Hi, we want our own 8-inch FPV quadcopter, the open four-rotor kind that is flown through goggles. The buyers are mountain-rescue teams and power-line crews, who sling a pilot rope, a radio or a first-aid pack across places people can't reach. They rig the load themselves on a line under the middle of the body, so we supply no hook. Reckon on 4,000 aircraft a year.

It has to lift 2.5 kg, and may weigh 4 kg at take-off at most. At that weight it should hover for at least 6 minutes in dry air of up to 30 °C. Ready to fly, with propellers and video antenna on, it must lie in a case 550 x 500 mm inside and 280 mm deep. It lands on grass and gravel, and a crew must be able to change a broken arm with hand tools. The pilot sets the camera by hand, anywhere from level to 30° up. The crews own six-series lithium chargers (21.6 V nominal) with XT60 power plugs and seven-way JST XH balance plugs. Spares must be the ordinary ones: boards on a 30.5 mm square, 19 mm wide analogue cameras, 5.8 GHz transmitters on a 20 mm square, SMA antennas up to 175 mm long, propellers for an M5 shaft, and motors with M3 holes on 16 or 19 mm circles. Radio control is at 915 MHz. Please leave one spare 5 V signal lead near the nose for a lamp.

Materials and labour should stay under about $240. We're a normal small-aircraft maker: mills, presses, an electronics line, moulding machines, printers, routers and lathes in house, and suppliers for castings, forgings, sheet metal, extrusions, cold-formed parts, die-cut sheet, springs and coatings.

The designer's answer:

**1. What 4 kg asks of each rotor**

4 kg weighs 39.2 N, so each rotor hovers at 9.8 N. I want nearly twice that for climbs and gusts. A three-bladed 8-inch propeller of about 4-inch pitch should lift 18.6 N at 17,000 rpm (an estimate, still to be tested). Lift goes with speed squared, so hover needs about 12,400 rpm. Diagonal rotors turn the same way and neighbours opposite ways, so that the four torques cancel.

The load cases are 21 N of lift and 0.42 N·m at one rotor; 20 N, half the weight, sideways at one motor; and a 10 g landing.

**2. Four discs in a 550 x 500 case**

The motors stand 283 mm apart across and 233 mm lengthwise. The tips clear each other by 30 mm fore and aft, and leave an 80 mm lane for the body.

- A square of 283 mm would lengthen each arm by 17 mm and make it bend 1.4 times as far.
- Spreading the front rotors to clear a 120° camera view would put them some 200 mm off the middle. The aircraft would be some 600 mm wide and miss the case. I accept blades in the picture beyond about 45° from straight ahead.

**3. Arms that come off one at a time**

A one-piece frame would be a 330 x 270 mm blank, scrapped for one broken arm. I clamp four separate arms between two 3 mm plates, with two M3 bolts each.

An arm is 10 x 6 mm and stands 144 mm free. Its second moment is 10 × 6³/12 = 180 mm⁴. In carbon-epoxy sheet at 55 GPa, 21 N bends it 21 × 144³/(3 × 55,000 × 180) = 2.1 mm, at 50 MPa. The parts list books this sheet under phenolic laminate; the orders call for carbon.

An arm's two bolts are only 11 mm apart, weak against a sideways knock. A 2 mm brace under each pair of arms closes the frame. The 20 N knock, square to the arm, puts at most 20 × 152/106 = 29 N into it.

**4. The motor, direct on the propeller**

| Per rotor | Torque |
|---|---|
| Hover at 4 kg | 0.13 N·m |
| 17,000 rpm | 0.24 N·m |
| Motor, rated / peak | 0.25 / 0.42 N·m |

No gears are needed. A 28 x 12 mm stator wound for 1,100 rpm/V gives 8.7 mN·m per ampere, so 30 A covers the rated torque. Two 5 x 11 x 5 mm bearings sit 14.5 mm apart between centres. The lower one takes the lift through a screw and washer under the shaft: 21 N, against 70 N, a quarter of its static rating of some 280 N.

We buy stators, magnets and bearings; base, bell cap, rotor ring and shaft are made to our drawings.

**5. A pack that lasts 6 minutes**

Hover takes 0.13 N·m at 1,299 rad/s, or 169 W per propeller. With four propellers, 82% efficiency and 20.3 V, that is 41 A. Twelve 18650 cells, six in series and two abreast, hold 6 Ah. Using 80% gives 4.8/41 h = 7 minutes.

- A single string of 5 Ah 21700 cells gives 5.9 minutes, and each cell carries the whole current.
- Three strings of 18650s add 279 g, straight out of the payload.

The cells stand upright, so the pack is 41 mm wide on a 27 mm plate. Laid flat it would be 71 mm wide and overhang 22 mm a side. The price is a high pack, its middle 47 mm above the propellers.

**6. Current, wires and the plug's limit**

XT60s are sold as 60 A plugs, but some makers give that for bursts only, so the warming of the pair we fit is to be tested. The flight controller reads the speed controller's shunt and holds the pack to 60 A lasting, and to 110 A for 10 s. Lift goes with power to the two-thirds, so 60 A gives (60/41)^⅔ = 1.3 times the weight. At 110 A the pack still gives 21.6 − 110 × 0.032 = 18.1 V, so the lift is (110 × 18.1/(41 × 20.3))^⅔ = 1.8 times the weight.

But 110 A is nearly twice the 60 A on the plug, and a plug that melts in flight drops the aircraft. So the XT60 pair misses what a climb needs. Before release, pack and aircraft must get a larger pair, rated for 60 A lasting and 110 A for 10 s; this adds some weight and cost. Its make, its place on the masts and the run of its leads have still to be worked out, and the model still has the XT60 pair. With the larger pair, an adapter lead for the XT60 chargers goes in the box with every aircraft.

Three 18 AWG leads run along each arm in a shrunk sleeve. The 12 AWG power leads run under the top plate and are tied down at the tail. The camera's lead has one open turn, so that the camera can tilt, and the transmitter's a bow, so that the flight controller floats on its grommets. Sockets of different voltage have different numbers of ways.

**7. Antennas behind the carbon, a camera between plates**

A 175 mm antenna on top of the pack would reach 306 mm, over the case's depth. I put it behind the pack on two raked masts, leaning back 21°. The control dipole lies level behind the tail, clear of the carbon. Both brackets are soft TPU, pressed onto the rear standoffs.

The camera pivots on two M2 screws between upright plates. In a 10 g landing its 8 g, less than 10 mm off the pivot, asks at most 8 N·mm. Screws at 50 N, with friction of 0.2 at 2 mm, hold 40 N·mm.

**8. How each family is made**

- **Plates, arms, braces:** routed. Corners are rounded for the cutter, or drilled out where a square tab must seat.
- **Propellers, tail brackets, cell holders:** injection moulded in PA6-GF30, TPU and PC-ABS, with draft and cored thick spots. The mast bracket's leaning SMA hole is drilled.
- **Standoffs, motor bases, bell caps, rotor rings:** turned; bases and caps are then milled.
- **Shafts:** 16,000 a year and a collar wider than the journal suit cold heading. The M5 thread is rolled and the fits are ground.
- **Cell links:** stamped from 0.3 mm copper.
- **Insulators, battery pad:** die-cut.
- **Feet:** moulded rubber.
- **Flight controller:** our electronics line.
- **Bought:** speed controller, camera, radios, antennas, cells, plugs, strap and screws.

**9. Order of assembly**

1. Press the nuts into the lower plate and fit the stack screws. Clamp in the arms, then add skid plates and standoffs.
2. Slip the sleeves loosely over the arms. Add braces and feet.
3. Build and balance each rotor, join it to its stator, screw the motor on and shrink the sleeve.
4. Fit speed controller, flight controller, transmitter, tail brackets, antennas and camera. Tie the spare lead's socket to the lower plate. Close with the top plate.
5. Solder the pack's leads and taps to loose links, then weld the links to the cells, so that no iron comes near a cell. Insulate, pot and wrap.
6. Strap on the pack. Propellers go on last.

To change an arm, take out two arm bolts, two brace screws and four motor screws, and slacken the other six belly bolts. The motor stays on its leads. The sleeve is cut, ties replace it, and the new arm brings its own foot.

**10. Check against the brief**

- **Lift 2.5 kg, 4 kg at take-off:** to be tested. The estimate is 1.8 times the weight for 10 s and 1.3 times lasting.
- **Empty mass:** the two figures leave 1,500 g, which I design to; to be weighed.
- **6 minutes' hover:** to be tested; estimate 7.
- **30 °C:** to be tested. The cells' 27 mΩ make 45 W, which in 7 minutes warms 558 g by 34 K, to 64 °C if none escapes. Many 18650 cells may discharge only up to 60 °C, so before release we must pick one that allows 64 °C, or let air through the pack.
- **Case:** met, at 486 x 445 x 250 mm over propellers and antenna.
- **Grass and gravel:** missed as drawn, and to be tested with taller feet. It stands on four rubber feet, but stones over 5 mm reach the belly's screw heads first, so the feet must be made taller; the case leaves 30 mm for that. The spare lead's socket would hang down to the ground, so it is tied on top of the lower plate, 19 mm up, with its mouth out at the side.
- **Arm change by hand:** met; a 2 mm hex key turns every screw in it, and a knife cuts the sleeve.
- **Camera level to 30° up:** met; it can be set to 35°.
- **Plugs, board patterns, camera width, SMA, M5, motor circles, 915 MHz, spare lead:** met as drawn; with the larger power plugs, the XT60 chargers will need the adapter lead, which isn't in the parts list yet. The boards' holes lie on 30.5 and 20 mm squares, the camera plates stand 19 mm apart, and the arms' slots span 16 to 19 mm.
- **Power plugs and pack fuse for 110 A:** missed; both have still to be worked out.
- **$240:** not costed; parts and labour have still to be priced, with the larger plugs, the adapter and the fuse. One arm shape turned over for the other hand, headed shafts, and one cell holder for both ends serve it.

Weak spots, of which the low belly, the dipole and the missing fuse stay open:

- The belly's screw heads clear the ground by 5 mm, so a load can only be slung.
- The bells are open and unsealed: dry weather only.
- The pack has no fuse or protection board, since a trip would stop the rotors in the air. Unplugging it is the only hard disconnect. But a short would draw some 21.6/0.032 = 675 A, enough for a fire and six times the peak, so before release the pack must get a fuse at the cells that carries 110 A without end in a pack at 64 °C, so that no climb trips it, and blows on a short. Its rating in that heat, and its room between the cells and the lead, have still to be worked out.
- The dipole's ends lie under the rear propellers, some 20 mm below the blades. Grass could push them up into these, so they must get a stay.

design.py (build123d, millimetres) builds the pieces and their assembly, and ends with product, the parts list, where each made piece names the folder of its shop programs. Its other words: bodies: what moves as one, the first standing still; joins: how the copies of a body hold; joints: a tree, each at 0 in the pose drawn; holds_by: the pair that keeps a setting, or hand, or load; stops: copies that meet at the end of a range; cables: drawn only; order: each copy with the way it comes from, and how far; show: about six seconds of the product at work; in_place: wound, tied or threaded where it sits; yearly: how many are made in a year; spec: the ratings, loads, sizes and flows of such a product; drives: what moves each axis; tools: tool points with their payload; balances: it walks, flies, swims or balances. Part 1 of 3:

FILE: design.py
"""8-inch FPV quadcopter. The nose points to -y, the aircraft's left side to +x; the origin lies under the board stack."""
import math

from build123d import *


UP = (Align.CENTER, Align.CENTER, Align.MIN)
DOWN = (Align.CENTER, Align.CENTER, Align.MAX)

# ---- Axes: rear right, front right, rear left, front left
MOTOR_X, MOTOR_Y = 141.5, 116.5
CORNERS = [(-1, 1), (-1, -1), (1, 1), (1, -1)]
BLADE_ANGLES = [52, 80, 105, 59]  # where each rotor stands
ARM_ANGLE = 34

# ---- Frame. All plates are ordered and cut from carbon sheet: at 55 GPa an arm bends 2.1 mm under 21 N, and rings at 50 Hz. No softer laminate will do
CARBON_SHEET = "3K twill carbon-epoxy sheet, fibres along X and Y"
LAMINATE = "phenolic laminate"
FOOT_H, BRACE_T, ARM_T, BELLY_T, LOWER_T, TOP_T, CHEEK_T, SKID_T = 8, 2, 6, 3, 3, 2, 2.5, 2.25
STANDOFF_L, STANDOFF_D, STANDOFF_WAIST, STANDOFF_END, STANDOFF_TAPER = 35, 6, 4.5, 3, 2.5
STANDOFF_THREAD, STANDOFF_DRILL = 8, 10.5
Z_ARM = FOOT_H + BRACE_T
Z_DECK = Z_ARM + ARM_T
Z_FLOOR = Z_DECK + LOWER_T
Z_ROOF = Z_FLOOR + STANDOFF_L
Z_TOP = Z_ROOF + TOP_T
M2, M3, M5 = 2, 3, 5
M2_HOLE, M3_HOLE, M3_SINK, WASHER_T = 2.2, 3.2, 6.8, 0.5
NOSE_POST, ARM_POST, TAIL_POST = (15.7, -85.5), (12, 36), (9.5, 98)
ARM_BOLT, PRESS_NUT_HOLE = (18.6, 27), 4.2
STACK_PITCH, SMALL_PITCH = 30.5, 20  # the standard 30.5 and 20 mm board patterns
VTX_Y = 65.25
ACCESS_D = 6.5  # clears a stack screw's head
RELIEF_D = 1.6  # drilled in the inside corners of tabs, and of the lower plate's slots
TOP_SLOT_R, TOP_SLOT_OVER = 0.8, 0.6  # the top plate's slots keep the cutter's radius, and run so far past each end of their tabs
BAY_W = 19  # micro camera bay
CHEEK_X = BAY_W / 2 + CHEEK_T / 2
TAB_PLAY = 0.05  # a side
NIP = 0.05  # camera plates and tail collars stand so much over the standoffs, and the top plate clamps them
CHEEK_H = STANDOFF_L + NIP
LOWER_TABS, TOP_TAB = [(-74, -67), (-95.5, -89)], (-86.5, -80)

# Outlines are corners (x, y, radius); those of symmetric plates give the half at +x, from nose to tail.
WAIST = [(24.7, -29, 3), (20.4, -19, 3), (20.4, -12.3, 2), (17, -9, 2), (17, 9, 2), (20.4, 12.3, 2), (20.4, 19, 3), (24.7, 29, 3)]
LOWER_HALF = [(7.5, -97.5, 2), (11, -100, 2.5), (17, -95, 10), (20.7, -86, 7), (16.3, -78.5, 3), (18, -44, 4), *WAIST, (18.6, 42, 3), (18.6, 52, 2),
              (15.2, 57, 2), (14.3, 75, 2), (18.8, 78, 2), (18.8, 84, 2), (14.5, 87.5, 2), (13.2, 104, 2), (8, 105, 2), (4.8, 102.5, 2)]
LOWER_WINDOW = [(0, -63, 2), (3.8, -59, 2), (3.8, -48, 2), (0, -44, 2)]
BELLY_HALF = [(6, -40, 2), (9, -41.5, 2), (19, -41.5, 3), *WAIST, (19, 41.5, 3), (9, 41.5, 2), (6, 40, 2)]
TOP_HALF = [(0, -85.4, 9), (6.5, -87.8, 7), (8.8, -95.4, 3), (17.4, -93.6, 8), (21.2, -85.4, 7), (18.4, -80.6, 8), (15.4, -77, 5), (15.4, -44, 2), (16, -41.5, 2), (16, -33, 2),
            (13.3, -30.5, 2), (13.3, 28.5, 2), (17, 34, 4), (16.5, 42, 4), (11.5, 85.5, 2), (16, 89, 1.5), (13.2, 102.2, 3), (9.5, 104.6, 2.5), (6.2, 102.6, 2), (5, 97, 2), (0, 93.5, 3)]
TOP_WINDOWS = [[(0, -79, 2), (3.8, -74.5, 2), (3.8, -49.5, 2), (0, -45, 2)], [(0, 41, 2), (9, 47, 2), (4.3, 73, 2), (0, 77, 2)]]
TOP_PORT_Y, TOP_PORT_D, TOP_TIE_X, TOP_TIE_L, TOP_TIE_W = 85.6, 8, 6.4, 4, 2
CHIN_HALF = [(6, -99, 3), (10.5, -101.5, 3), (17.5, -96, 10), (21, -86, 6), (17, -79, 3), (12, -79, 3), (0, -84, 4)]
CHIN_WINDOW = [(1.5, -87, 1.2), (1.5, -95.5, 1.2), (7, -95.5, 1.2), (9, -85, 1.2)]
TAIL_HALF = [(0, 95, 4), (9, 92, 3), (14.8, 93, 2.5), (14, 104.5, 2.5), (8, 105.3, 2), (4.8, 102.5, 2)]

# Camera plate, as (y, height above the lower plate)
CHEEK_FRONT = [(-102.5, 0, 1.5), (-110.5, 18.5, 5), (-99, STANDOFF_L + TOP_T, 1), (-96, STANDOFF_L + TOP_T, 0.5), (-96, CHEEK_H, 0)]
CHEEK_BACK = [(TOP_TAB[1], 29.5, 3), (-88.5, 15, 2), (-86.5, 12, 2), (-70, 10, 2), (LOWER_TABS[0][1], 7, 2)]
CAMERA_Y, CAMERA_H = -98, 18.5
CHEEK_SLOT_L, CHEEK_SLOT_ANGLE, CHEEK_SLOT_STEP = 6, 38, (2, 5)

# Arm, about its motor: x runs outward, the brace's lug lies at -y
ARM_W, ARM_TIP, ARM_BORE = 10, 27.5, 7.25
MOUNT_PCD, MOUNT_PCD_SMALL = 19, 16  # four M3 on the standard 19 mm circle
ARM_HEAD = [(21.5, 4.6, 14), (11, 8, 2), (7.8, 11.3, 2), (4, 11, 2), (0, 8.6, 2), (-4, 10.8, 2), (-8.4, 11.5, 2), (-13, 6.4, 2)]
ARM_LUG = [(-40.5, -ARM_W / 2, 2), (-35.5, -13.6, 3), (-20, -13.6, 3), (-15.5, -6.4, 1.7)]
ARM_EYE = [(13, -4, 1.7), (21, -2, 1.7), (21, 2, 1.7), (13, 4, 1.7)]
ARM_ROOT = [(0.1, 40, 0.5), (0.1, 33, 0.5), (5.5, 33, 2), (16, 22.8, 3), (22.8, 22.8, 3.5)]  # in the frame's x and y
LUG_HOLES, LUG_Y = (-31.5, -23), -9.2
BRACE_IN, BRACE_MID, BRACE_OUT, BRACE_STRAIGHT, BRACE_END_Y = 116, 125.5, 133.3, 35, -4.8
BRACE_SLOT = [(125, 70, 0.8), (126.8, 70, 0.8), (129.1, 90.5, 0.9), (125, 87.5, 0.9)]  # leaves a rim of 2.5
FOOT_X, FOOT_EDGE = -26.5, 1.2  # a rubber bumper under the arm, beside the brace's end
FOOT_SOLE, FOOT_TOP = (20.5, 6, 1.8), (24, 9.2, 0.4)  # long, wide, and how far their middles lie off the arm's, away from the brace
FOOT_CORES, FOOT_CORE_PITCH, FOOT_CORE_D, FOOT_WALL = 4, 4.8, (2.2, 3.2), 2.5  # cored from above
SLEEVE_FROM, SLEEVE_TO, SLEEVE_T = -135, -42, 0.4
PHASE_D = 2.2  # 18 AWG silicone wire

# ---- Motor, 2812 size; heights from the arm's top
BASE_D, BASE_T, BASE_LEG_W, BASE_ROOT_R = 25.6, 4, 7, 7
COLUMN_D, COLUMN_FOOT_D, COLUMN_TOP, COLUMN_BORE = 13, 14.6, 21.5, 9.6
BEARING_ID, BEARING_OD, BEARING_W, BEARING_Z = 5, 11, 5, 2  # 685ZZ
BEARING_INNER, BEARING_OUTER = 6.9, 7.3
STATOR_D, STATOR_H, STATOR_Z, TEETH, TOOTH_W, YOKE_D, SHOE_T, SLOT_GAP = 28, 12, 7.5, 12, 2, 15.6, 0.8, 1.5
COIL_R, COIL_W, COIL_END = (8.2, 13), (4.1, 6.4), 1.8
BELL_D, RING_Z, RING_TOP = 33.7, 6, 22.5
RING_ID = 30.9  # 1.4 of iron carries the magnets' flux below its knee
POLES, MAGNET_ANGLE, AIR_GAP, GLUE_GAP = 14, 21, 0.25, 0.02
COMB_H, COMB_PLAY = 2.5, 0.2  # the cap's teeth between the magnets, and their play in degrees a side
PUTTY_T, PUTTY_ANGLE = 1, 12  # a typical dab; each rotor gets its own
CAP_RIM_Z, CAP_LIP_D, CAP_HUB_Z, CAP_HUB_D, CAP_BORE, CAP_CONE_Z, CAP_EDGE = 24, 29.2, 24.6, 10, 5.5, 26.8, 0.6
SEAT_Z, SEAT_D = 28, 13
SERRATIONS, SERRATION_DEEP = 18, 0.3  # they bite into the propeller's hub
SPOKES, SPOKE_W, WINDOW_R, WINDOW_CORNER = 9, 1.6, (7.2, 14.3), 1.2
SHAFT_TOP, COLLAR_D, COLLAR_Z, SHAFT_THREAD_Z = 43, 7, 22.3, 32
SHAFT_TAP, SHAFT_DRILL, SHAFT_EYE_D, SHAFT_EYE_L = 6, 8.5, 2, 4
PRESS, BEARING_PRESS, SOFT_PRESS = 0.03, 0.01, 0.06  # interference of the shaft in its cap, of the bearings' outer rings, and of plugs and caps
JOURNAL_PLAY = 0.01  # the rotor slides out of its bearings once the end screw is out
LEAD_IN = 0.3

# ---- Propeller, 8 x 4 x 3. Rows, at even steps of the radius: leading and trailing edge, their heights, thickness added to the edge's land
PROP_R, BLADES, HUB_D, HUB_H, HUB_BORE, HUB_DRAFT, HUB_EDGE = 101.6, 3, 14.6, 7, 5.1, 0.5, 0.6
HUB_CORES, HUB_CORE_D, HUB_CORE_R, HUB_CORE_H = 9, 2.2, 4.9, 5.4
BLADE_LAND = 0.6
BLADE_ROOT, BLADE_STEP = 4.2, 8.15
BLADE = [(BLADE_ROOT + k * BLADE_STEP, *row) for k, row in enumerate([
    (4.6, -4.6, 5.2, 1.9, 2.2), (6.4, -6.5, 5.8, 0.7, 2), (7.8, -8.1, 6.1, -0.4, 1.8), (8.7, -9, 6.2, -0.9, 1.65), (9.1, -9.1, 6.2, -0.7, 1.5), (9.1, -8.6, 6.1, 0.1, 1.35), (8.8, -7.8, 6, 1, 1.2),
    (8.3, -6.9, 5.9, 1.9, 1.1), (7.6, -5.9, 5.7, 2.6, 1), (6.8, -4.9, 5.5, 3.2, 0.85), (5.8, -4, 5.4, 3.7, 0.7), (4.5, -3.1, 5.2, 4, 0.55), (2.8, -2.2, 5, 4.3, 0.4)])]
BLADE_TIP = [(92, 5.6, 0), (PROP_R, 1.4, 3.5), (PROP_R, -2.2, 1.2), (97, -3.2, 0), (97, -8, 0), (105, -8, 0), (105, 8, 0), (92, 8, 0)]  # what is trimmed off to round it
AEROFOIL = [(0, 0, 0), (0.05, 0.4, 0.12), (0.15, 0.7, 0.15), (0.35, 0.9, 0.1), (0.6, 0.72, 0.05), (0.8, 0.42, 0.02), (1, 0, 0)]  # share of chord, of thickness above and below
PROP_NUT_AF, PROP_NUT_H, PROP_NUT_HEX, PROP_NUT_FLANGE, NYLON_D, NYLON_H = 8, 8, 5.4, 11.5, 6.8, 2

# ---- Board stack
BOARD_T, BOARD_HOLE = 1.6, 4
GROMMET_D, GROMMET_LOW, GROMMET_HIGH = 6, 4, 2
GROMMET_H = GROMMET_LOW + BOARD_T + GROMMET_HIGH
NUT_AF, NUT_H, LOCK_NUT_H = 5.5, 2.4, 4
Z_STACK = Z_FLOOR + NUT_H
Z_ESC = Z_STACK + GROMMET_LOW
Z_FC = Z_ESC + GROMMET_H
FC_W, FC_CORNER = 38, 3.5
ESC_W, ESC_L = 39, 41
PHASE_PAD, PHASE_PAD_YS = (3.6, 3.2), (12.5, 7.5, 2.5)
POWER_PAD, POWER_PAD_X = (7, 6), 4
SH_DEEP, SH_HIGH, SH_OUT = 4.3, 2.9, 2.2  # JST SH, 1 mm pitch
SH_SIZES = {3: "Three", 4: "Four", 5: "Five", 8: "Eight"}  # each supply voltage has its own count of ways, so that no lead fits a harmful socket
SOCKET_IN = 0.6
# ways, place along the edge and the way that the mouth faces (0 is the nose)
SOCKETS = {"harness": (8, 4, 0), "camera": (3, -7, 0), "spare": (3, -7.5, 90), "video": (5, 8, 180), "radio": (4, -8, 180)}
CAP_D, CAP_L, CAP_LEG_D, CAP_LEG_PITCH, CAP_Y = 10, 20, 0.8, 5, 27.2
CAP_Z, CAP_PAD = Z_ESC + BOARD_T + CAP_LEG_D / 2, (8, 12, 5)
POWER_D, SIGNAL_D = 4.5, 0.9  # 12 AWG and 28 AWG silicone wire

# ---- Camera, transmitter, receiver, antennas
CAMERA_TILT, CAMERA_TILT_MAX, CAMERA_BACK, CAMERA_FRONT = 5, 35, 7.5, 4.5
CAMERA_SWING = (-67, 92)  # until the lens meets a plate; it is flown at 0 to 35 degrees
LENS_D, LENS_RING_D, LENS_L, LENS_CAP_D, LENS_CAP_L = 11, 14, 15.5, 16, 9
LOCK_RING, LOCK_RING_FLUTES, CAMERA_SCREW_PITCH = (3, 1.5), 24, 13
CASE_SCREW_D, CASE_SCREW_SINK = 2.2, 0.6  # the sunk screws of the camera's and the transmitter's cases
VTX_W, VTX_L, VTX_H, VTX_FEET, FAN_D = 29.5, 34, 13, 3, 18
VTX_SCREW_IN = 2.5
TIE_W, TIE_T = 2.5, 1
WIRE_TIE_AT, WIRE_TIE_WAY = (-7.5, -65, 35), (0.35, -1, 0.5)
CAMERA_LOOP_AT, CAMERA_LOOP_R, CAMERA_LOOP_LEAD = (-0.5, -75, 45), 3.5, 6  # one open turn of the camera's lead pays out over the whole swing
VIDEO_BOW_AT = (-7.5, 30.5, 41.5)  # the transmitter's lead bows up, so that the flight controller floats on its grommets
COLLAR_OD, COLLAR_ID, DIPOLE_COLLAR_H = 9.2, 6.3, 14
CRUSH_RIBS, CRUSH_RIB_W, CRUSH, CRUSH_LEAD = 6, 1, 0.08, 1.5  # ribs in the collars' bores, which press on the standoffs
BRACKET_DRAFT, COLLAR_DRAFT, SHUT_OFF, BRACKET_EDGE = 1.5, 0.6, 5, 0.4
# Two like masts rake up from the collars and toe in to the antenna's pad. A mast's root is the middle of its underside
MAST_ROOT, MAST_RAKE, MAST_TOE = (8.4, 102.6, 36.75), 34.5, 1.5
MAST_T, MAST_H, MAST_DRAFT, MAST_EDGE = 3.4, 10.4, 2, 1
RADIO_TIES, RECEIVER_AT, RECEIVER, COAX_D = (32.5, 49), 17, (3.5, 18, 10), 1.2  # along the left mast
BRIDGE_T = 3
LEAD_Z, SADDLE, SADDLE_WALL, LEAD_TIE_Y = 45, (9.4, 9), 2, 91.5  # the power leads are tied down on a saddle
SMA_AT, SMA_LEAN, SMA_D, SMA_PITCH, SMA_AF = (0, 155, 80.6), 21, 6.35, 0.706, 8  # SMA, 1/4-36
SMA_PAD_Y, SMA_PAD_W, SMA_PAD_T, SMA_POCKET_W, SMA_HOLE = (149, 161.4), 13.6, 2.5, 9.6, 6.6
SMA_NUT_H, SMA_PLUG_Z, SMA_PLUG_H, PIGTAIL_D = 2, 4, 8, 1.8
STEM_D, BOOT_D, BOOT_L, STEM_L = 4.2, 6.4, 18, 147
RADOME_H, RADOME_W, RADOME_END = 19, 17, 11.5
DIPOLE_Y, DIPOLE_Z, DIPOLE_L, DIPOLE_D = 139, 23.5, 146, 4.5
CLIP_OD, CLIP_W, DIPOLE_LEG, DIPOLE_BAR_Y, DIPOLE_BAR_H = 9, 5, (4, 6), 116.5, 5
CLIP_BORE, CLIP_GAP = 4.2, 3.5  # the clips squeeze the dipole's soft barrel, and open downward

PAD_T, PAD_W, PAD_L, PAD_NOTCH = 3, 26, 116, 7  # 1.35 over the top screws' heads
CELL_D, CELL_L, CELL_PITCH, CELL_ROW, CELL_PLAY = 18.4, 65, 19.7, 6, 0.3
CELL_RING = (17.6, 10, 0.3)  # keeps a link off the can's rim, round the positive cap
LINK_T, LINK_W, LINK_OVER, LINK_CORNER, LINK_SLIT, LINK_PLAY = 0.3, 12, 6, 2, (1, 7), 0.35
LINK_TAB_W, LINK_TAB_L = 5.5, 10  # an end link's solder tab, at its tip
HOLDER_W, HOLDER_L, HOLDER_GRID, HOLDER_LIP, HOLDER_CORE, HOLDER_DRAFT = 40.4, 119.2, 3, 2, 5, 0.6
HOLDER_TROUGH, HOLDER_SPINE = CELL_PITCH + LINK_W + 2 * LINK_PLAY, CELL_PITCH - LINK_W - 2 * LINK_PLAY
HOLDER_CHANNEL, HOLDER_GAP = 4.6, 2.4  # for the balance wires, between the spine's two ribs and through them
RIM_CORE, RIM_CORE_DEEP = 3, 2  # cores out the holder's rim between the cells
CARD_T, FLOOR_T, CARD_W, CARD_L, CARD_NOTCH, REAR_NOTCH = 0.5, 1, 38.4, 118, (4, 30), (27, 3)
WRAP_T, WRAP_R, WRAP_RIM, WRAP_END = 0.5, 1.5, 7, 70
PACK_Y = 5
Z_PACK = Z_TOP + PAD_T
Z_CELL = Z_PACK + WRAP_T + FLOOR_T + HOLDER_LIP
Z_LINK = Z_CELL + CELL_L
Z_PACK_TOP = Z_LINK + HOLDER_LIP + CARD_T + WRAP_T
PACK_W, PACK_L, PACK_H = HOLDER_W + 2 * WRAP_T, HOLDER_L + 2 * (CARD_T + WRAP_T), Z_PACK_TOP - Z_PACK
PACK_REAR = PACK_Y + PACK_L / 2 - WRAP_T
# The neck, under its sleeve and the wrap: y, width, from and to above the pad
NECK = [(26, 24, 59, 69.5), (34, 29, 59, 70.7), (42, 33, 59, 72), (50, 36, 59, 73), (58, 36, 59, 73.7), (66, 29, 61, 74), (74, 18, 65, 74.4), (82, 13, 66.5, 74.5)]
POTTING_Y = 46
PACK_LEAD, PACK_LEAD_Z = [(6.5, 65.5), (3.6, 74.5), (2.5, 84)], Z_LINK + LINK_T + POWER_D / 2  # from its tab out through the neck
STRAP_Y, STRAP_W, STRAP_T, STRAP_TAIL, FACING_T = 9, 20, 1.2, 56, 0.5
STRAP_SEAM_T, STRAP_PILE_X, STRAP_PILE_T, STITCH_ROWS, STITCH_PITCH = 2.4, 9, 3.2, 4, 1.6
BUCKLE_D, BUCKLE_NEAR, BUCKLE_FAR = 2, (-22, Z_PACK_TOP + 1.3), (-5, Z_PACK_TOP + 2.2)
XT_W, XT_T, XT_COVER, XT_L, XT_MOUTH, XT_PITCH, XT_PIN = 15.6, 8.1, 8, 16, 7.6, 7.2, 3.5  # XT60
XT_TONGUE, XT_GRIP, XT_GRIP_Z, XT_GROOVES = (6, 0.6, 1.5), (10, 0.3, 4), 3, (2, 3.6, 5.2)
XT_AT, XT_TURN = (-3.5, 112.7, 61.9), (-18, -8, -13)  # it lies on the masts, on its leads
PACK_PLUG_AT, PACK_PLUG_WAY = (-4, 142, 134.5), (0.4, 0.6, -0.69)
BALANCE_AT, BALANCE_WAY, BALANCE_ROLL = (-1, 131.5, 102), (0, 0.25, -1), 25
BALANCE_PITCH, BALANCE_D = 2.5, 1.2  # JST XH
SPARE_AT, SPARE_ANGLE, SPARE = (-4.3, -49.6), 225, (23, 6.5, 4)  # it lies on the lower plate, with its mouth out at the side
SPARE_TIE_AT, SPARE_TIE_W = (-10.65, -56), 13.8  # round the plate's strip between its window and its edge


# ================================================================ sketches
def mirrored(half):
    """The whole outline of a plate that is symmetric about x = 0."""
    return half + [(-x, y, r) for x, y, r in reversed(half) if x]


def pair(x, y):
    return [(-x, y), (x, y)]


def four(x, y, centre=0):
    return pair(x, centre - y) + pair(x, centre + y)


def blends(corners):
    """For each corner: where its radius begins, its middle and where it ends."""
    spots, out = [Vector(*c[:2]) for c in corners], []
    for k, (spot, corner) in enumerate(zip(spots, corners)):
        back, on = (spots[k - 1] - spot).normalized(), (spots[(k + 1) % len(spots)] - spot).normalized()
        half, radius = math.radians(back.get_angle(on)) / 2, corner[2]
        run = radius / math.tan(half)
        out.append((spot + back * run, spot + (back + on).normalized() * (radius / math.sin(half) - radius), spot + on * run))
    return out


def outline(corners, plane=Plane.XY):
    """A sketch of straights and radii through corners (x, y, radius)."""
    arcs = blends([(*c, 0)[:3] for c in corners])
    with BuildSketch(plane) as sketch:
        with BuildLine():
            for k, (start, middle, end) in enumerate(arcs):
                Line(arcs[k - 1][2], start)
                if (end - start).length > 1e-6:
                    ThreePointArc(start, middle, end)
        make_face()
    return plane.from_local_coords(Face(sketch.sketch_local.face().outer_wire()))


def on_arm(x, y):
    """A point of the frame, in the rear left arm's own coordinates."""
    spot = Vector(x - MOTOR_X, y - MOTOR_Y).rotate(Axis.Z, -ARM_ANGLE)
    return spot.X, spot.Y


def on_frame(x, y):
    """A point of the rear left arm, in the frame's coordinates."""
    spot = Vector(x, y).rotate(Axis.Z, ARM_ANGLE)
    return MOTOR_X + spot.X, MOTOR_Y + spot.Y


def along_arm(across, x):
    """The frame's point at x on a line that runs along the arm, so far across from its middle."""
    turn = math.radians(ARM_ANGLE)
    return x, MOTOR_Y + (x - MOTOR_X) * math.tan(turn) + across / math.cos(turn)


def tab_slot(side, tab, over=TAB_PLAY):
    """The four corners of the slot for a camera plate's tab."""
    x, half = side * CHEEK_X, CHEEK_T / 2 + TAB_PLAY
    return [(x - half, tab[0] - over), (x + half, tab[0] - over), (x + half, tab[1] + over), (x - half, tab[1] + over)]


POSTS = pair(*NOSE_POST) + four(*ARM_POST) + pair(*TAIL_POST)
STACK_HOLES = four(STACK_PITCH / 2, STACK_PITCH / 2)
VTX_HOLES = four(SMALL_PITCH / 2, SMALL_PITCH / 2, VTX_Y)
LOWER_SLOTS = [tab_slot(side, tab) for side in (-1, 1) for tab in LOWER_TABS]
TOP_SLOTS = [[(*corner, TOP_SLOT_R) for corner in tab_slot(side, TOP_TAB, TOP_SLOT_OVER)] for side in (-1, 1)]
LOWER_HOLES = {M3_HOLE: POSTS + STACK_HOLES + four(SMALL_PITCH / 2, SMALL_PITCH / 2) + four(STACK_PITCH / 2, STACK_PITCH / 2, VTX_Y),
               PRESS_NUT_HOLE: four(*ARM_BOLT), M2_HOLE: VTX_HOLES, RELIEF_D: sum(LOWER_SLOTS, [])}
BELLY_HOLES = {M3_HOLE: four(*ARM_POST) + four(*ARM_BOLT), ACCESS_D: STACK_HOLES}
TOP_HOLES = {M3_HOLE: POSTS, TOP_PORT_D: [(0, TOP_PORT_Y)]}

ARM_SHOULDER = ARM_ROOT[0][1] - along_arm(ARM_W / 2, 0)[1]
ARM_OUTLINE = [(ARM_TIP, 0, 1.5), *ARM_HEAD, (-18, ARM_W / 2, 6), (*on_arm(*along_arm(ARM_W / 2, ARM_SHOULDER / math.tan(math.radians(ARM_ANGLE)))), 3),
               *[(*on_arm(x, y), r) for x, y, r in ARM_ROOT], (*on_arm(*along_arm(-ARM_W / 2, ARM_ROOT[-1][0])), 2),
               *ARM_LUG, *[(x, -y, r) for x, y, r in ARM_HEAD[::-1]]]
ARM_HOLES = {M3_HOLE: [on_arm(*ARM_POST), on_arm(*ARM_BOLT), *[(x, LUG_Y) for x in LUG_HOLES]]}
BRACE_QUARTER = [(BRACE_MID, BRACE_STRAIGHT, 60), (*along_arm(BRACE_END_Y, BRACE_OUT), 2), (*along_arm(BRACE_END_Y, BRACE_IN), 3)]
BRACE_OUTLINE = BRACE_QUARTER + [(x, -y, r) for x, y, r in BRACE_QUARTER[::-1]]
BRACE_SLOTS = [[(x, end * y, r) for x, y, r in BRACE_SLOT] for end in (1, -1)]
BRACE_HOLES = {PRESS_NUT_HOLE: [(x, end * y) for end in (1, -1) for x, y in (on_frame(s, LUG_Y) for s in LUG_HOLES)]}
CHEEK_ROOTS = [(LOWER_TABS[0][0], 0), (LOWER_TABS[1][1], 0), (LOWER_TABS[1][0], 0), CHEEK_FRONT[-1][:2], (TOP_TAB[0], CHEEK_H)]
CHEEK_OUTLINE = [(LOWER_TABS[0][1], -LOWER_T, 0.3), (LOWER_TABS[0][0], -LOWER_T, 0.3), (*CHEEK_ROOTS[0], 0), (*CHEEK_ROOTS[1], 0),
                 (LOWER_TABS[1][1], -LOWER_T, 0.3), (LOWER_TABS[1][0], -LOWER_T, 0.3), (*CHEEK_ROOTS[2], 0), *CHEEK_FRONT, (*CHEEK_ROOTS[4], 0),
                 (TOP_TAB[0], STANDOFF_L + TOP_T, 0.3), (TOP_TAB[1], STANDOFF_L + TOP_T, 0.3), *CHEEK_BACK]
CHEEK_SLOTS = [(CAMERA_Y + k * CHEEK_SLOT_STEP[0], CAMERA_H + k * CHEEK_SLOT_STEP[1]) for k in (-1, 0, 1)]
CHIN_WINDOWS = [[(side * x, y, r) for x, y, r in CHIN_WINDOW] for side in (1, -1)]


# ================================================================ frame
def plate(corners, thickness, holes, windows=()):
    """A routed plate on z = 0, with its windows and its holes by diameter."""
    with BuildPart() as part:
        extrude(outline(corners), amount=thickness, dir=(0, 0, 1))
        for window in windows:
            extrude(outline(window), amount=thickness, dir=(0, 0, 1), mode=Mode.SUBTRACT)
        for d, places in holes.items():
            with Locations(*places):
                Hole(d / 2)
    return part.part


def make_lower_plate():
    return plate(mirrored(LOWER_HALF), LOWER_T, LOWER_HOLES, [mirrored(LOWER_WINDOW), *LOWER_SLOTS])


def make_belly_plate():
    return plate(mirrored(BELLY_HALF), BELLY_T, BELLY_HOLES)


def make_top_plate():
    with BuildPart() as part:
        add(plate(mirrored(TOP_HALF), TOP_T, TOP_HOLES, [*map(mirrored, TOP_WINDOWS), *TOP_SLOTS]))
        with BuildSketch():
            with Locations(*pair(TOP_TIE_X, TOP_PORT_Y)):
                SlotOverall(TOP_TIE_L, TOP_TIE_W, rotation=90)
        extrude(amount=TOP_T, mode=Mode.SUBTRACT)
    return part.part


def skid(half, post, windows=()):
    """A plate under the nose or tail, countersunk from its top, which faces the ground."""
    with BuildPart() as part:
        add(plate(mirrored(half), SKID_T, {}, windows))
        with Locations(*[(x, y, SKID_T) for x, y in pair(*post)]):
            CounterSinkHole(M3_HOLE / 2, M3_SINK / 2, counter_sink_angle=90)
    return part.part


def make_chin_plate():
    return skid(CHIN_HALF, NOSE_POST, CHIN_WINDOWS)


def make_tail_plate():
    return skid(TAIL_HALF, TAIL_POST)


def make_camera_plate():
    with BuildPart() as part:
        add(plate(CHEEK_OUTLINE, CHEEK_T, {RELIEF_D: CHEEK_ROOTS}))
        with BuildSketch():
            with Locations(*CHEEK_SLOTS):
                SlotOverall(CHEEK_SLOT_L, M2_HOLE, rotation=-CHEEK_SLOT_ANGLE)
        extrude(amount=CHEEK_T, mode=Mode.SUBTRACT)
    return part.part


def make_arm():
    with BuildPart() as part:
        add(plate(ARM_OUTLINE, ARM_T, {**ARM_HOLES, ARM_BORE: [(0, 0)]}, [ARM_EYE]))
        with BuildSketch():
            with PolarLocations((MOUNT_PCD + MOUNT_PCD_SMALL) / 4, 4, 45):
                SlotCenterToCenter((MOUNT_PCD - MOUNT_PCD_SMALL) / 2, M3_HOLE)
        extrude(amount=ARM_T, mode=Mode.SUBTRACT)
    return part.part


def make_side_brace():
    return plate(BRACE_OUTLINE, BRACE_T, BRACE_HOLES, BRACE_SLOTS)


STANDOFF_HALF = [(STANDOFF_D / 2 - LEAD_IN, 0), (STANDOFF_D / 2, LEAD_IN), (STANDOFF_D / 2, STANDOFF_END), (STANDOFF_WAIST / 2, STANDOFF_END + STANDOFF_TAPER)]


def tapped(depth, drilled):
    """The half section of a blind M3 hole from z = 0, from its drill's point out to its mouth."""
    core = (M3 - 0.5) / 2
    return [(0, drilled), (core, drilled - 0.6 * core), (core, depth), (M3 / 2, depth), (M3 / 2, 0)]


def standoff(outside):
    half = tapped(STANDOFF_THREAD, STANDOFF_DRILL) + outside
    with BuildPart() as part:
        revolve(outline(half + [(r, STANDOFF_L - z) for r, z in half[::-1]], Plane.XZ), Axis.Z)
    return part.part


def make_standoff():
    return standoff(STANDOFF_HALF)


def make_tail_standoff():
    return standoff(STANDOFF_HALF[:2])  # no waist, so that the brackets' collars bear along their length


def make_foot():
    """Stuck under the arm by its top."""
    with BuildPart() as part:
        for z, (length, wide, y) in ((0, FOOT_SOLE), (Z_ARM, FOOT_TOP)):
            with BuildSketch(Plane.XY.offset(z)):
                with Locations((0, y)):
                    RectangleRounded(length, wide, 2 * FOOT_EDGE)
        loft(ruled=True)
        fillet(part.edges().group_by(Axis.Z)[0], FOOT_EDGE)
        with Locations((0, (FOOT_SOLE[2] + FOOT_TOP[2]) / 2, FOOT_WALL)):
            with GridLocations(FOOT_CORE_PITCH, 0, FOOT_CORES, 1):
                Cone(FOOT_CORE_D[0] / 2, FOOT_CORE_D[1] / 2, Z_ARM - FOOT_WALL, align=UP, mode=Mode.SUBTRACT)
    return part.part


def make_arm_sleeve():
    """Shrunk over the arm and the three motor leads that lie on it."""
    def section(t):
        return outline(mirrored([(ARM_W / 2 + t, -ARM_T - t, t), (ARM_W / 2 + t, 0.3 * t, t), (1.55 * PHASE_D + t / 2, 1.05 * PHASE_D + t, 1 + t)]), Plane.YZ.offset(SLEEVE_FROM))
    with BuildPart() as part:
        extrude(section(SLEEVE_T), amount=SLEEVE_TO - SLEEVE_FROM, dir=(1, 0, 0))
        extrude(section(0), amount=SLEEVE_TO - SLEEVE_FROM, dir=(1, 0, 0), mode=Mode.SUBTRACT)
    return part.part


# ================================================================ motor
UPPER_BEARING_Z = COLUMN_TOP - BEARING_W
MAGNET_TOP = STATOR_Z + STATOR_H
COMB_Z = MAGNET_TOP - COMB_H
STATOR_SEAT_R, BEARING_SEAT_R = COLUMN_D / 2 - GLUE_GAP, (BEARING_OD - BEARING_PRESS) / 2  # the stator is bonded with retaining compound
BASE_SECTION = [(BEARING_SEAT_R + LEAD_IN, 0), (BASE_D / 2, 0), (BASE_D / 2, BASE_T), (COLUMN_FOOT_D / 2, BASE_T), (COLUMN_FOOT_D / 2, STATOR_Z),
                (STATOR_SEAT_R, STATOR_Z), (STATOR_SEAT_R, COLUMN_TOP - LEAD_IN), (STATOR_SEAT_R - LEAD_IN, COLUMN_TOP),
                (BEARING_SEAT_R + LEAD_IN, COLUMN_TOP), (BEARING_SEAT_R, COLUMN_TOP - LEAD_IN), (BEARING_SEAT_R, UPPER_BEARING_Z), (COLUMN_BORE / 2, UPPER_BEARING_Z),
                (COLUMN_BORE / 2, BEARING_Z + BEARING_W), (BEARING_SEAT_R, BEARING_Z + BEARING_W), (BEARING_SEAT_R, LEAD_IN)]
BASE_NOTCH = [(BASE_LEG_W / 2, BASE_D, 0), (BASE_LEG_W / 2, BASE_LEG_W / 2, BASE_ROOT_R), (BASE_D, BASE_LEG_W / 2, 0), (BASE_D, BASE_D, 0)]


def make_motor_base():
    with BuildPart() as part:
        revolve(outline(BASE_SECTION, Plane.XZ), Axis.Z)
        for k in range(4):
            extrude(outline(BASE_NOTCH, Plane.XY.rotated((0, 0, 90 * k))), amount=BASE_T, dir=(0, 0, 1), mode=Mode.SUBTRACT)
        with PolarLocations(MOUNT_PCD / 2, 4):
            Cylinder(M3 / 2, BASE_T, align=UP, mode=Mode.SUBTRACT)
    return part.part


def make_stator_core():
    """A bonded stack of 0.2 mm laminations, coated with green epoxy."""
    with BuildPart() as part:
        with BuildSketch():
            Circle(STATOR_D / 2)
            Circle(STATOR_D / 2 - SHOE_T, mode=Mode.SUBTRACT)
            with PolarLocations(STATOR_D / 2, TEETH, 180 / TEETH):
                Rectangle(4 * SHOE_T, SLOT_GAP, mode=Mode.SUBTRACT)
            with PolarLocations((STATOR_D - SHOE_T) / 4, TEETH):
                Rectangle((STATOR_D - SHOE_T) / 2, TOOTH_W)
            Circle(YOKE_D / 2)
            Circle(COLUMN_D / 2, mode=Mode.SUBTRACT)
        extrude(amount=STATOR_H)
        chamfer(part.edges().filter_by(GeomType.CIRCLE).sort_by(SortBy.RADIUS)[:2], LEAD_IN)
    return part.part


def make_stator_winding():
    """Twelve coils, and the ring of their crossover wires underneath."""
    with BuildPart() as coil:
        for r, wide in zip((COIL_R[0], COIL_R[1] - 0.3), COIL_W):
            with BuildSketch(Plane.YZ.offset(r)):
                with Locations((0, STATOR_H / 2)):
                    RectangleRounded(wide, STATOR_H + 2 * COIL_END, COIL_END)
        loft()
        with Locations((STATOR_D / 2, 0)):
            Box(STATOR_D, TOOTH_W, STATOR_H, align=UP, mode=Mode.SUBTRACT)
    with BuildPart() as part:
        with BuildSketch(Plane.XY.offset(-COIL_END - 0.4)):
            Circle(COIL_R[0] + 1.5)
            Circle(COIL_R[0] + 0.3, mode=Mode.SUBTRACT)
        extrude(amount=1)
        with PolarLocations(0, TEETH):
            add(coil.part)
    return part.part


def tube(outer, inner, height):
    with BuildPart() as part:
        with BuildSketch():
            Circle(outer / 2)
            Circle(inner / 2, mode=Mode.SUBTRACT)
        extrude(amount=height)
    return part.part


def make_bearing_inner():
    return tube(BEARING_INNER, BEARING_ID, BEARING_W)


def make_bearing_outer():
    with BuildPart() as part:
        add(tube(BEARING_OD, BEARING_OUTER, BEARING_W))
        chamfer(part.edges().filter_by(GeomType.CIRCLE).sort_by(SortBy.RADIUS)[-2:], 0.2)
    return part.part


def make_rotor_ring():
    with BuildPart() as part:
        add(tube(BELL_D, RING_ID, RING_TOP - RING_Z))
        chamfer([*part.edges().group_by(Axis.Z)[0], part.edges().group_by(Axis.Z)[-1].sort_by(SortBy.RADIUS)[0]], LEAD_IN)
    return part.part


def make_magnet():
    with BuildPart() as part:
        inner, outer = STATOR_D / 2 + AIR_GAP, RING_ID / 2 - GLUE_GAP
        revolve(outline([(inner, 0), (outer, 0), (outer, STATOR_H), (inner, STATOR_H)], Plane.XZ), Axis.Z, MAGNET_ANGLE)
    return part.part


def make_balancing_putty():
    """Pressed into the corner under the magnets, on the light side that the balancing machine finds."""
    with BuildPart() as part:
        revolve(outline([(RING_ID / 2, STATOR_Z), (RING_ID / 2 - PUTTY_T, STATOR_Z), (RING_ID / 2 - PUTTY_T, STATOR_Z - PUTTY_T, 0.6), (RING_ID / 2, STATOR_Z - PUTTY_T)], Plane.XZ), Axis.Z, PUTTY_ANGLE)
    return part.part


CAP_OUTSIDE = [(SEAT_D / 2, SEAT_Z), (SEAT_D / 2, CAP_CONE_Z), (BELL_D / 2 - 2 * CAP_EDGE, CAP_RIM_Z + 0.2), (BELL_D / 2, CAP_RIM_Z - CAP_EDGE), (BELL_D / 2, RING_TOP)]
SPIGOT_R = RING_ID / 2 - GLUE_GAP  # the ring is bonded on: it is too thin for a press fit
CAP_SPIGOT = [(SPIGOT_R, RING_TOP), (SPIGOT_R, COMB_Z + LEAD_IN), (SPIGOT_R - LEAD_IN, COMB_Z)]
CAP_INSIDE = [(CAP_LIP_D / 2, COMB_Z), (CAP_LIP_D / 2, RING_TOP + 0.3), (CAP_HUB_D / 2, CAP_HUB_Z), (CAP_BORE / 2 + LEAD_IN, CAP_HUB_Z), (CAP_BORE / 2, CAP_HUB_Z + LEAD_IN)]


def cap_window():
    """The corners of the opening between two spokes, which lies about +x."""
    def beside_spoke(r):
        turn = math.pi / SPOKES - math.asin(SPOKE_W / 2 / r)
        return r * math.cos(turn), r * math.sin(turn), WINDOW_CORNER
    half = [beside_spoke(r) for r in WINDOW_R]
    return [*half, (WINDOW_R[1] + 0.15, 0, 7), *[(x, -y, r) for x, y, r in half[::-1]]]


def make_bell_cap():
    with BuildPart() as part:
        revolve(outline([(CAP_BORE / 2, SEAT_Z), *CAP_OUTSIDE, *CAP_SPIGOT, *CAP_INSIDE], Plane.XZ), Axis.Z)
        notch = [(STATOR_D / 2, COMB_Z), (BELL_D / 2, COMB_Z), (BELL_D / 2, MAGNET_TOP), (STATOR_D / 2, MAGNET_TOP)]
        for k in range(POLES):  # a seat for each magnet's end
            revolve(outline(notch, Plane.XZ.rotated((0, 0, 360 * k / POLES - COMB_PLAY))), Axis.Z, MAGNET_ANGLE + 2 * COMB_PLAY, mode=Mode.SUBTRACT)
        for k in range(SPOKES):
            extrude(outline(cap_window(), Plane.XY.rotated((0, 0, 360 * k / SPOKES))), amount=SEAT_Z, dir=(0, 0, 1), mode=Mode.SUBTRACT)
        vee = [(0, SEAT_Z - SERRATION_DEEP), (2 * SERRATION_DEEP, SEAT_Z + SERRATION_DEEP), (-2 * SERRATION_DEEP, SEAT_Z + SERRATION_DEEP)]
        for k in range(SERRATIONS // 2):
            extrude(outline(vee, Plane.YZ.rotated((0, 0, 360 * k / SERRATIONS))), amount=SEAT_D, both=True, mode=Mode.SUBTRACT)
    return part.part


JOURNAL_D, SHAFT_SEAT_D, SHAFT_SEAT_TOP = BEARING_ID - JOURNAL_PLAY, CAP_BORE + PRESS, SEAT_Z - 0.2
SHAFT_LOWER = [(JOURNAL_D / 2 - LEAD_IN, BEARING_Z), (JOURNAL_D / 2, BEARING_Z + LEAD_IN), (JOURNAL_D / 2, COLLAR_Z), (COLLAR_D / 2, COLLAR_Z)]
SHAFT_UPPER = [(COLLAR_D / 2, CAP_HUB_Z), (SHAFT_SEAT_D / 2, CAP_HUB_Z), (SHAFT_SEAT_D / 2, SHAFT_SEAT_TOP - LEAD_IN), (M5 / 2, SHAFT_SEAT_TOP), (M5 / 2, SHAFT_TOP - 0.5), (M5 / 2 - 0.5, SHAFT_TOP)]
SHAFT_EYE = [(SHAFT_EYE_D / 2, SHAFT_TOP), (SHAFT_EYE_D / 2, SHAFT_TOP - SHAFT_EYE_L + 0.3 * SHAFT_EYE_D), (0, SHAFT_TOP - SHAFT_EYE_L)]


def make_shaft():
    with BuildPart() as part:
        revolve(outline([*[(r, BEARING_Z + z) for r, z in tapped(SHAFT_TAP, SHAFT_DRILL)], *SHAFT_LOWER, *SHAFT_UPPER, *SHAFT_EYE], Plane.XZ), Axis.Z)
    return part.part


def make_o_ring():
    with BuildPart() as part:
        Torus(BEARING_ID / 2 + 0.5, 0.5)
    return part.part


def blade_section(row, hand):
    """The aerofoil at one radius; hand 1 turns anticlockwise seen from above."""
    r, lead, trail, z_lead, z_trail, thick = row
    chord = [(hand * (lead + s * (trail - lead)), z_lead + s * (z_trail - z_lead), above, below) for s, above, below in AEROFOIL]
    back = [Vector(r, y, z + BLADE_LAND / 2 + above * thick) for y, z, above, _ in chord]
    face = [Vector(r, y, z - BLADE_LAND / 2 - below * thick) for y, z, _, below in chord]
    shares = [s for s, _, _ in AEROFOIL]
    return Face(Wire([Edge.make_spline(back, parameters=shares), Edge.make_line(back[-1], face[-1]), Edge.make_spline(face, parameters=shares), Edge.make_line(face[0], back[0])]))


def propeller(hand):
    with BuildPart() as blade:
        loft([blade_section(row, hand) for row in BLADE])
        extrude(outline([(r, hand * y, radius) for r, y, radius in BLADE_TIP]), amount=HUB_H, dir=(0, 0, 1), mode=Mode.SUBTRACT)
    with BuildPart() as part:
        Cone(HUB_D / 2, HUB_D / 2 - HUB_H * math.tan(math.radians(HUB_DRAFT)), HUB_H, align=UP, rotation=(0, 0, 60))
        fillet(part.edges().group_by(Axis.Z)[-1], HUB_EDGE)
        with PolarLocations(0, BLADES):
            add(blade.part)
        Cylinder(HUB_BORE / 2, HUB_H, align=UP, mode=Mode.SUBTRACT)  # slides on the M5 shaft
        with PolarLocations(HUB_CORE_R, HUB_CORES, 180 / HUB_CORES):
            Cone(HUB_CORE_D / 2, HUB_CORE_D / 2 - 0.06, HUB_CORE_H, align=UP, mode=Mode.SUBTRACT)
    return part.part


def make_clockwise_propeller():
    return propeller(-1)


def make_anticlockwise_propeller():
    return propeller(1)


def make_propeller_nut():
    with BuildPart() as part:
        add(nut(M5, PROP_NUT_AF, PROP_NUT_HEX))
        Cylinder(PROP_NUT_FLANGE / 2, 1, align=UP)
        with Locations((0, 0, 1)):
            Cone(PROP_NUT_FLANGE / 2, PROP_NUT_AF / 2 - 0.2, 1, align=UP)
        Cylinder(PROP_NUT_AF / 2 - 0.1, PROP_NUT_H - 0.1, align=UP)
        fillet(part.edges().group_by(Axis.Z)[-1], 0.4)
        Cylinder(M5 / 2, PROP_NUT_H, align=UP, mode=Mode.SUBTRACT)
        with Locations((0, 0, PROP_NUT_H - NYLON_H)):
            add(make_nut_insert(), mode=Mode.SUBTRACT)
    return part.part


def make_nut_insert():
    """The nut's rim is rolled over its shoulder."""
    with BuildPart() as part:
        add(tube(NYLON_D, M5, NYLON_H - 0.5))
        add(tube(NYLON_D - 0.5, M5, NYLON_H))
    return part.part


# ================================================================ fasteners
def socketed(section, key, top, depth):
    """A screw turned from its half section, with a hexagon socket."""
    with BuildPart() as part:
        revolve(outline(section, Plane.XZ), Axis.Z)
        with BuildSketch(Plane.XY.offset(top)):
            RegularPolygon(key / 2, 6, major_radius=False)
        extrude(amount=-depth, mode=Mode.SUBTRACT)
    return part.part


def shank(d, length):
    return [(0, -length), (0.38 * d, -length), (d / 2, 0.12 * d - length)]


def make_button_screw(length):
    """ISO 7380 M3."""
    return socketed([*shank(M3, length), (M3 / 2, 0), (2.85, 0), (2.85, 0.3), (2.2, 1.3, 2), (1.25, 1.65), (0, 1.65)], 2, 1.65, 1.1)


def make_countersunk_screw(length):
    """ISO 10642 M3."""
    return socketed([*shank(M3, length), (M3 / 2, -1.86), (3.36, 0), (0, 0)], 2, 0, 1.1)


def make_cap_screw(length):
    """ISO 4762 M2."""
    return socketed([*shank(M2, length), (M2 / 2, 0), (1.9, 0), (1.9, 1.8), (1.75, 2), (0, 2)], 1.5, 2, 1.1)


def nut(d, flats, height):
    corner = flats / math.sqrt(3)
    with BuildPart() as part:
        with BuildSketch():
            RegularPolygon(flats / 2, 6, major_radius=False)
        extrude(amount=height)
        revolve(outline([(d / 2, 0), (0.49 * flats, 0), (corner + 0.1, 0.07 * flats), (corner + 0.1, height - 0.07 * flats), (0.49 * flats, height), (d / 2, height)], Plane.XZ),
                Axis.Z, mode=Mode.INTERSECT)
    return part.part


def make_nut():
    return nut(M3, NUT_AF, NUT_H)


def make_lock_nut():
    with BuildPart() as part:
        add(make_nut())
        add(tube(5.2, M3, LOCK_NUT_H))
        fillet(part.edges().group_by(Axis.Z)[-1].sort_by(SortBy.RADIUS)[-1], 0.4)
    return part.part


def make_press_nut():
    with BuildPart() as part:
        Cylinder(3.15, 1.5, align=UP)
        Cylinder(PRESS_NUT_HOLE / 2, 0.9, align=DOWN)
        Hole(M3 / 2)
    return part.part


def make_washer():
    return tube(7, M3_HOLE, WASHER_T)


def make_wave_washer():
    return tube(5, M2_HOLE, WASHER_T)


def tie(half, head, tail=0):
    """A cable tie drawn round a symmetric section in x and z; its head and cut tail stand out along x."""
    side, inside = math.copysign(1, head[0]), outline(mirrored([(*c, 0)[:3] for c in half]), Plane.XZ)
    outside = offset(inside, TIE_T)
    with BuildPart() as part:
        extrude(outside, amount=TIE_W / 2, both=True)
        with Locations((head[0] + side * 1.8, 0, head[1])):
            Box(3.6, 4.6, 4.6)
            if tail:
                with Locations((side * tail / 2, 0, 0)):
                    Box(tail + 3.6, TIE_W, TIE_T)
        extrude(inside, amount=TIE_W, both=True, mode=Mode.SUBTRACT)
    return part.part


def make_mast_tie():
    """Holds the control antenna's lead on top of the mast."""
    return tie([(MAST_T / 2, 0), (MAST_CROWN / 2, MAST_H - MAST_EDGE / 4), (COAX_D / 3, MAST_H + COAX_D)], (MAST_T / 2, MAST_H / 2), 5)

def make_lead_tie():
    return tie([(SADDLE[0] / 2, MAST_ROOT[2] - LEAD_Z), (SADDLE[0] / 2, POWER_D / 2, POWER_D / 2)], (SADDLE[0] / 2, -2))


def make_wire_tie():
    """Bundles the camera's three wires."""
    return tie([(1 + SIGNAL_D / 2, side * SIGNAL_D / 2, 0.3) for side in (-1, 1)], (1 + SIGNAL_D / 2, 0), 5)


def make_transmitter_tie():
    return tie([(VTX_W / 2, -LOWER_T), (VTX_W / 2, VTX_FEET + VTX_H)], (-VTX_W / 2, 5.5))


def make_spare_tie():
    """Holds the spare lead's socket down on the lower plate, off the ground."""
    return tie([(SPARE_TIE_W / 2, -LOWER_T), (SPARE_TIE_W / 2, SPARE[2])], (-SPARE_TIE_W / 2, -2.5))


# ================================================================ boards
def board(width, length):
    with BuildPart() as part:
        with BuildSketch():
            RectangleRounded(width, length, FC_CORNER)
        extrude(amount=BOARD_T)
        with Locations(*STACK_HOLES):
            Hole(BOARD_HOLE / 2)
    return part.part


def make_flight_controller():
    return board(FC_W, FC_W)


def make_speed_controller():
    """Twelve transistors on each face, with the four processors and gate drivers on top."""
    with BuildPart() as part:
        add(board(ESC_W, ESC_L))
        with Locations((0, 0, BOARD_T / 2)):
            with Locations(*four(15.8, 3), *four(15.8, 8.8), *four(9, 11.5)):
                Box(6, 5, BOARD_T + 2)
        with Locations((0, 0, BOARD_T)):
            with Locations(*four(9, 4)):
                Box(4, 4, 0.9, align=UP)
            with Locations(*four(3, 4.5)):
                Box(3, 3, 0.9, align=UP)
            with Locations((0, 16.8)):
                Box(6.4, 3.2, 0.8, align=UP)  # current shunt
    return part.part


def make_ceramic_bank():
    """Two rows of ceramic capacitors under the speed controller."""
    with BuildPart() as part:
        Box(7, 20, 0.2, align=DOWN)
        with GridLocations(3.7, 2.2, 2, 9):
            Box(3.2, 1.6, 1.6, align=DOWN)
    return part.part


def solder_pad(width, length):
    """An edge-plated tongue of the speed controller; it stands out along +x."""
    with BuildPart() as part:
        extrude(outline([(0, -width / 2), (length, -width / 2, 0.6), (length, width / 2, 0.6), (0, width / 2)]), amount=BOARD_T, dir=(0, 0, 1))
    return part.part


def make_phase_pad():
    return solder_pad(*PHASE_PAD)


def make_power_pad():
    return solder_pad(*POWER_PAD)


def make_grommet():
    with BuildPart() as part:
        add(tube(GROMMET_D, M3_HOLE, GROMMET_H))
        chamfer(part.edges().filter_by(GeomType.CIRCLE).sort_by(SortBy.RADIUS)[-2:], 0.4)
        with Locations((0, 0, GROMMET_LOW)):
            add(tube(2 * GROMMET_D, BOARD_HOLE, BOARD_T), mode=Mode.SUBTRACT)
    return part.part


def make_socket(ways):
    """JST SH side-entry socket; its mouth lies at y = 0 and faces -y."""
    with BuildPart() as part:
        Box(ways + 2, SH_DEEP, SH_HIGH, align=(Align.CENTER, Align.MIN, Align.MIN))
        with Locations((0, 0, SH_HIGH / 2)):
            Box(ways + 0.8, 6, 1.9, mode=Mode.SUBTRACT)
    return part.part


def make_plug(ways):
    with BuildPart() as part:
        with Locations((0, 0, SH_HIGH / 2)):
            Box(ways + 0.8 + SOFT_PRESS, 3, 1.9, align=(Align.CENTER, Align.MIN, Align.CENTER))
            Box(ways + 2, SH_OUT, 2.5, align=(Align.CENTER, Align.MAX, Align.CENTER))
    return part.part


def make_capacitor():
    with BuildPart() as part:
        Cylinder(CAP_D / 2, CAP_L, align=UP)
        fillet(part.edges().filter_by(GeomType.CIRCLE), 0.8)
        with Locations(*pair(CAP_LEG_PITCH / 2, 0)):
            Cylinder(CAP_LEG_D / 2, 5, align=DOWN)
    return part.part


def make_capacitor_pad():
    """Adhesive foam, as the capacitor presses it."""
    with BuildPart() as part:
        Box(*CAP_PAD, align=UP)
        with Locations((0, 0, CAP_Z - Z_FLOOR)):
            Cylinder(CAP_D / 2, CAP_L, rotation=(90, 0, 0), mode=Mode.SUBTRACT)
    return part.part


# ================================================================ camera, radios and antennas
def case_screw():
    """The hollow round a small sunk screw head and its cross recess, under z = 0."""
    with BuildPart() as part:
        Cylinder(CASE_SCREW_D / 2 + 0.2, CASE_SCREW_SINK, align=DOWN)
        with Locations((0, 0, -0.1)):
            Cylinder(CASE_SCREW_D / 2, CASE_SCREW_SINK, align=DOWN, mode=Mode.SUBTRACT)
        for turn in (0, 90):
            Box(0.6 * CASE_SCREW_D, 0.3, CASE_SCREW_SINK, rotation=(0, 0, turn), align=DOWN)
    return part.part


def make_camera():
    """About its pivot; it looks along -y."""
    hollow = case_screw()
    with BuildPart() as part:
        with BuildSketch(Plane.XZ.offset(-CAMERA_BACK)):
            RectangleRounded(BAY_W, BAY_W, 2)
        extrude(amount=CAMERA_BACK + CAMERA_FRONT)
        chamfer(part.faces().sort_by(Axis.Y)[0].edges(), 1.2)
        with BuildSketch(Plane.XZ.offset(CAMERA_FRONT)):
            Circle(LENS_D / 2)
        extrude(amount=LENS_L)
        for start, length in ((0, 2), LOCK_RING, (LENS_L - 7, 7)):  # the lens holder, its lock ring and the lens's head
            with BuildSketch(Plane.XZ.offset(CAMERA_FRONT + start)):
                Circle(LENS_RING_D / 2)
            extrude(amount=length)
        with BuildSketch(Plane.XZ.offset(CAMERA_FRONT + LOCK_RING[0])):
            with PolarLocations(LENS_RING_D / 2, LOCK_RING_FLUTES):
                Rectangle(0.6, 0.6, rotation=45)
        extrude(amount=LOCK_RING[1], mode=Mode.SUBTRACT)
        with Locations(Plane.XZ.offset(CAMERA_FRONT)):
            with GridLocations(CAMERA_SCREW_PITCH, CAMERA_SCREW_PITCH, 2, 2):
                add(hollow, mode=Mode.SUBTRACT)
        with Locations(*pair(BAY_W / 2, 0)):
            Cylinder(M2 / 2, 7, rotation=(0, 90, 0), mode=Mode.SUBTRACT)
    return part.part


def make_lens_cap():
    with BuildPart() as part:
        Cylinder(LENS_CAP_D / 2, LENS_CAP_L, align=DOWN)
        fillet(part.edges().group_by(Axis.Z)[-1], 0.6)
        with Locations((0, 0, -1)):
            Cylinder((LENS_RING_D - SOFT_PRESS) / 2, LENS_CAP_L, align=DOWN, mode=Mode.SUBTRACT)
    return part.part


def make_video_transmitter():
    top, hollow = VTX_FEET + VTX_H, case_screw()
    with BuildPart() as part:
        with BuildSketch(Plane.XY.offset(VTX_FEET)):
            RectangleRounded(VTX_W, VTX_L, 1.5)
        extrude(amount=VTX_H)
        with Locations((0, 0, top)):
            with GridLocations(2.6, 0, 10, 1):
                Box(1.2, VTX_L - 9, 1, align=DOWN, mode=Mode.SUBTRACT)  # grooves between the fins
            with GridLocations(VTX_W - 2 * VTX_SCREW_IN, VTX_L - 2 * VTX_SCREW_IN, 2, 2):
                add(hollow, mode=Mode.SUBTRACT)
            Cylinder(FAN_D / 2 + 1, 2, align=DOWN)
            Cylinder(FAN_D / 2, 5, align=DOWN, mode=Mode.SUBTRACT)
        with Locations((0, 0, top - 5)):
            Cylinder(FAN_D / 4, 4.5, align=UP)
            with PolarLocations(0.34 * FAN_D, 9):
                Box(FAN_D / 4, 0.6, 4, rotation=(0, 0, 25), align=UP)
        with Locations(*[(x, 0, top - 4) for x, _ in pair(VTX_W / 2, 0)]):
            with GridLocations(0, 4.2, 1, 3):
                Box(6, 2.4, 4, mode=Mode.SUBTRACT)  # side vents
        with GridLocations(SMALL_PITCH, SMALL_PITCH, 2, 2):
            Cylinder(2.2, VTX_FEET, align=UP)
            Cylinder(M2 / 2, 6, align=UP, mode=Mode.SUBTRACT)
    return part.part


def make_coax_plug():
    """MMCX."""
    with BuildPart() as part:
        Cylinder(1.8, 3.5, align=UP)
        Cylinder(1.3, 6, align=UP)
    return part.part


def make_receiver():
    with BuildPart() as part:
        Box(*RECEIVER, align=(Align.MIN, Align.CENTER, Align.CENTER))
        fillet(part.edges().filter_by(Axis.Y), 1)
    return part.part


SMA = Pos(*SMA_AT) * Rot(-SMA_LEAN, 0, 0)
MASTS = [Pos(side * MAST_ROOT[0], *MAST_ROOT[1:]) * Rot(MAST_RAKE, 0, 0) * Rot(0, 0, side * MAST_TOE) for side in (-1, 1)]
RADIO_MAST = MASTS[1]
MAST_CROWN = MAST_T - 2 * MAST_H * math.tan(math.radians(MAST_DRAFT))
RECEIVER_SEAT = RADIO_MAST * Pos(MAST_T / 2, RECEIVER_AT) * Rot(0, -MAST_DRAFT, 0) * Pos(0, 0, RECEIVER[2] / 2)


def collar_bore(height):
    """The room in a collar, on z = 0: a clearance bore less its crush ribs, which begin in a ramp."""
    with BuildPart() as part:
        Cylinder(COLLAR_ID / 2, height, align=UP)
        with PolarLocations(COLLAR_ID / 2, CRUSH_RIBS, 180 / CRUSH_RIBS):
            Box(CRUSH_RIB_W, CRUSH_RIB_W, height, align=UP, mode=Mode.SUBTRACT)
        Cylinder((STANDOFF_D - CRUSH) / 2, height, align=UP)
        Cone(COLLAR_ID / 2 + 0.1, (STANDOFF_D - CRUSH) / 2, CRUSH_LEAD, align=UP)
    return part.part


def collar(height, parting):
    """On z = 0; it is widest at the mould's parting."""
    r, slope = COLLAR_OD / 2, math.tan(math.radians(COLLAR_DRAFT))
    with BuildPart() as part:
        revolve(outline([(0, 0), (r - slope * parting, 0), (r, parting), (r - slope * (height - parting), height), (0, height)], Plane.XZ), Axis.Z)
    return part.part


def drafted(wide, high, parting, plane):
    """A section that is widest at the mould's parting."""
    slope = math.tan(math.radians(BRACKET_DRAFT))
    return outline(mirrored([(wide / 2 - slope * abs(z - parting), z, r) for z, r in ((0, 0), (parting, 0), (high, BRACKET_EDGE))]), plane)
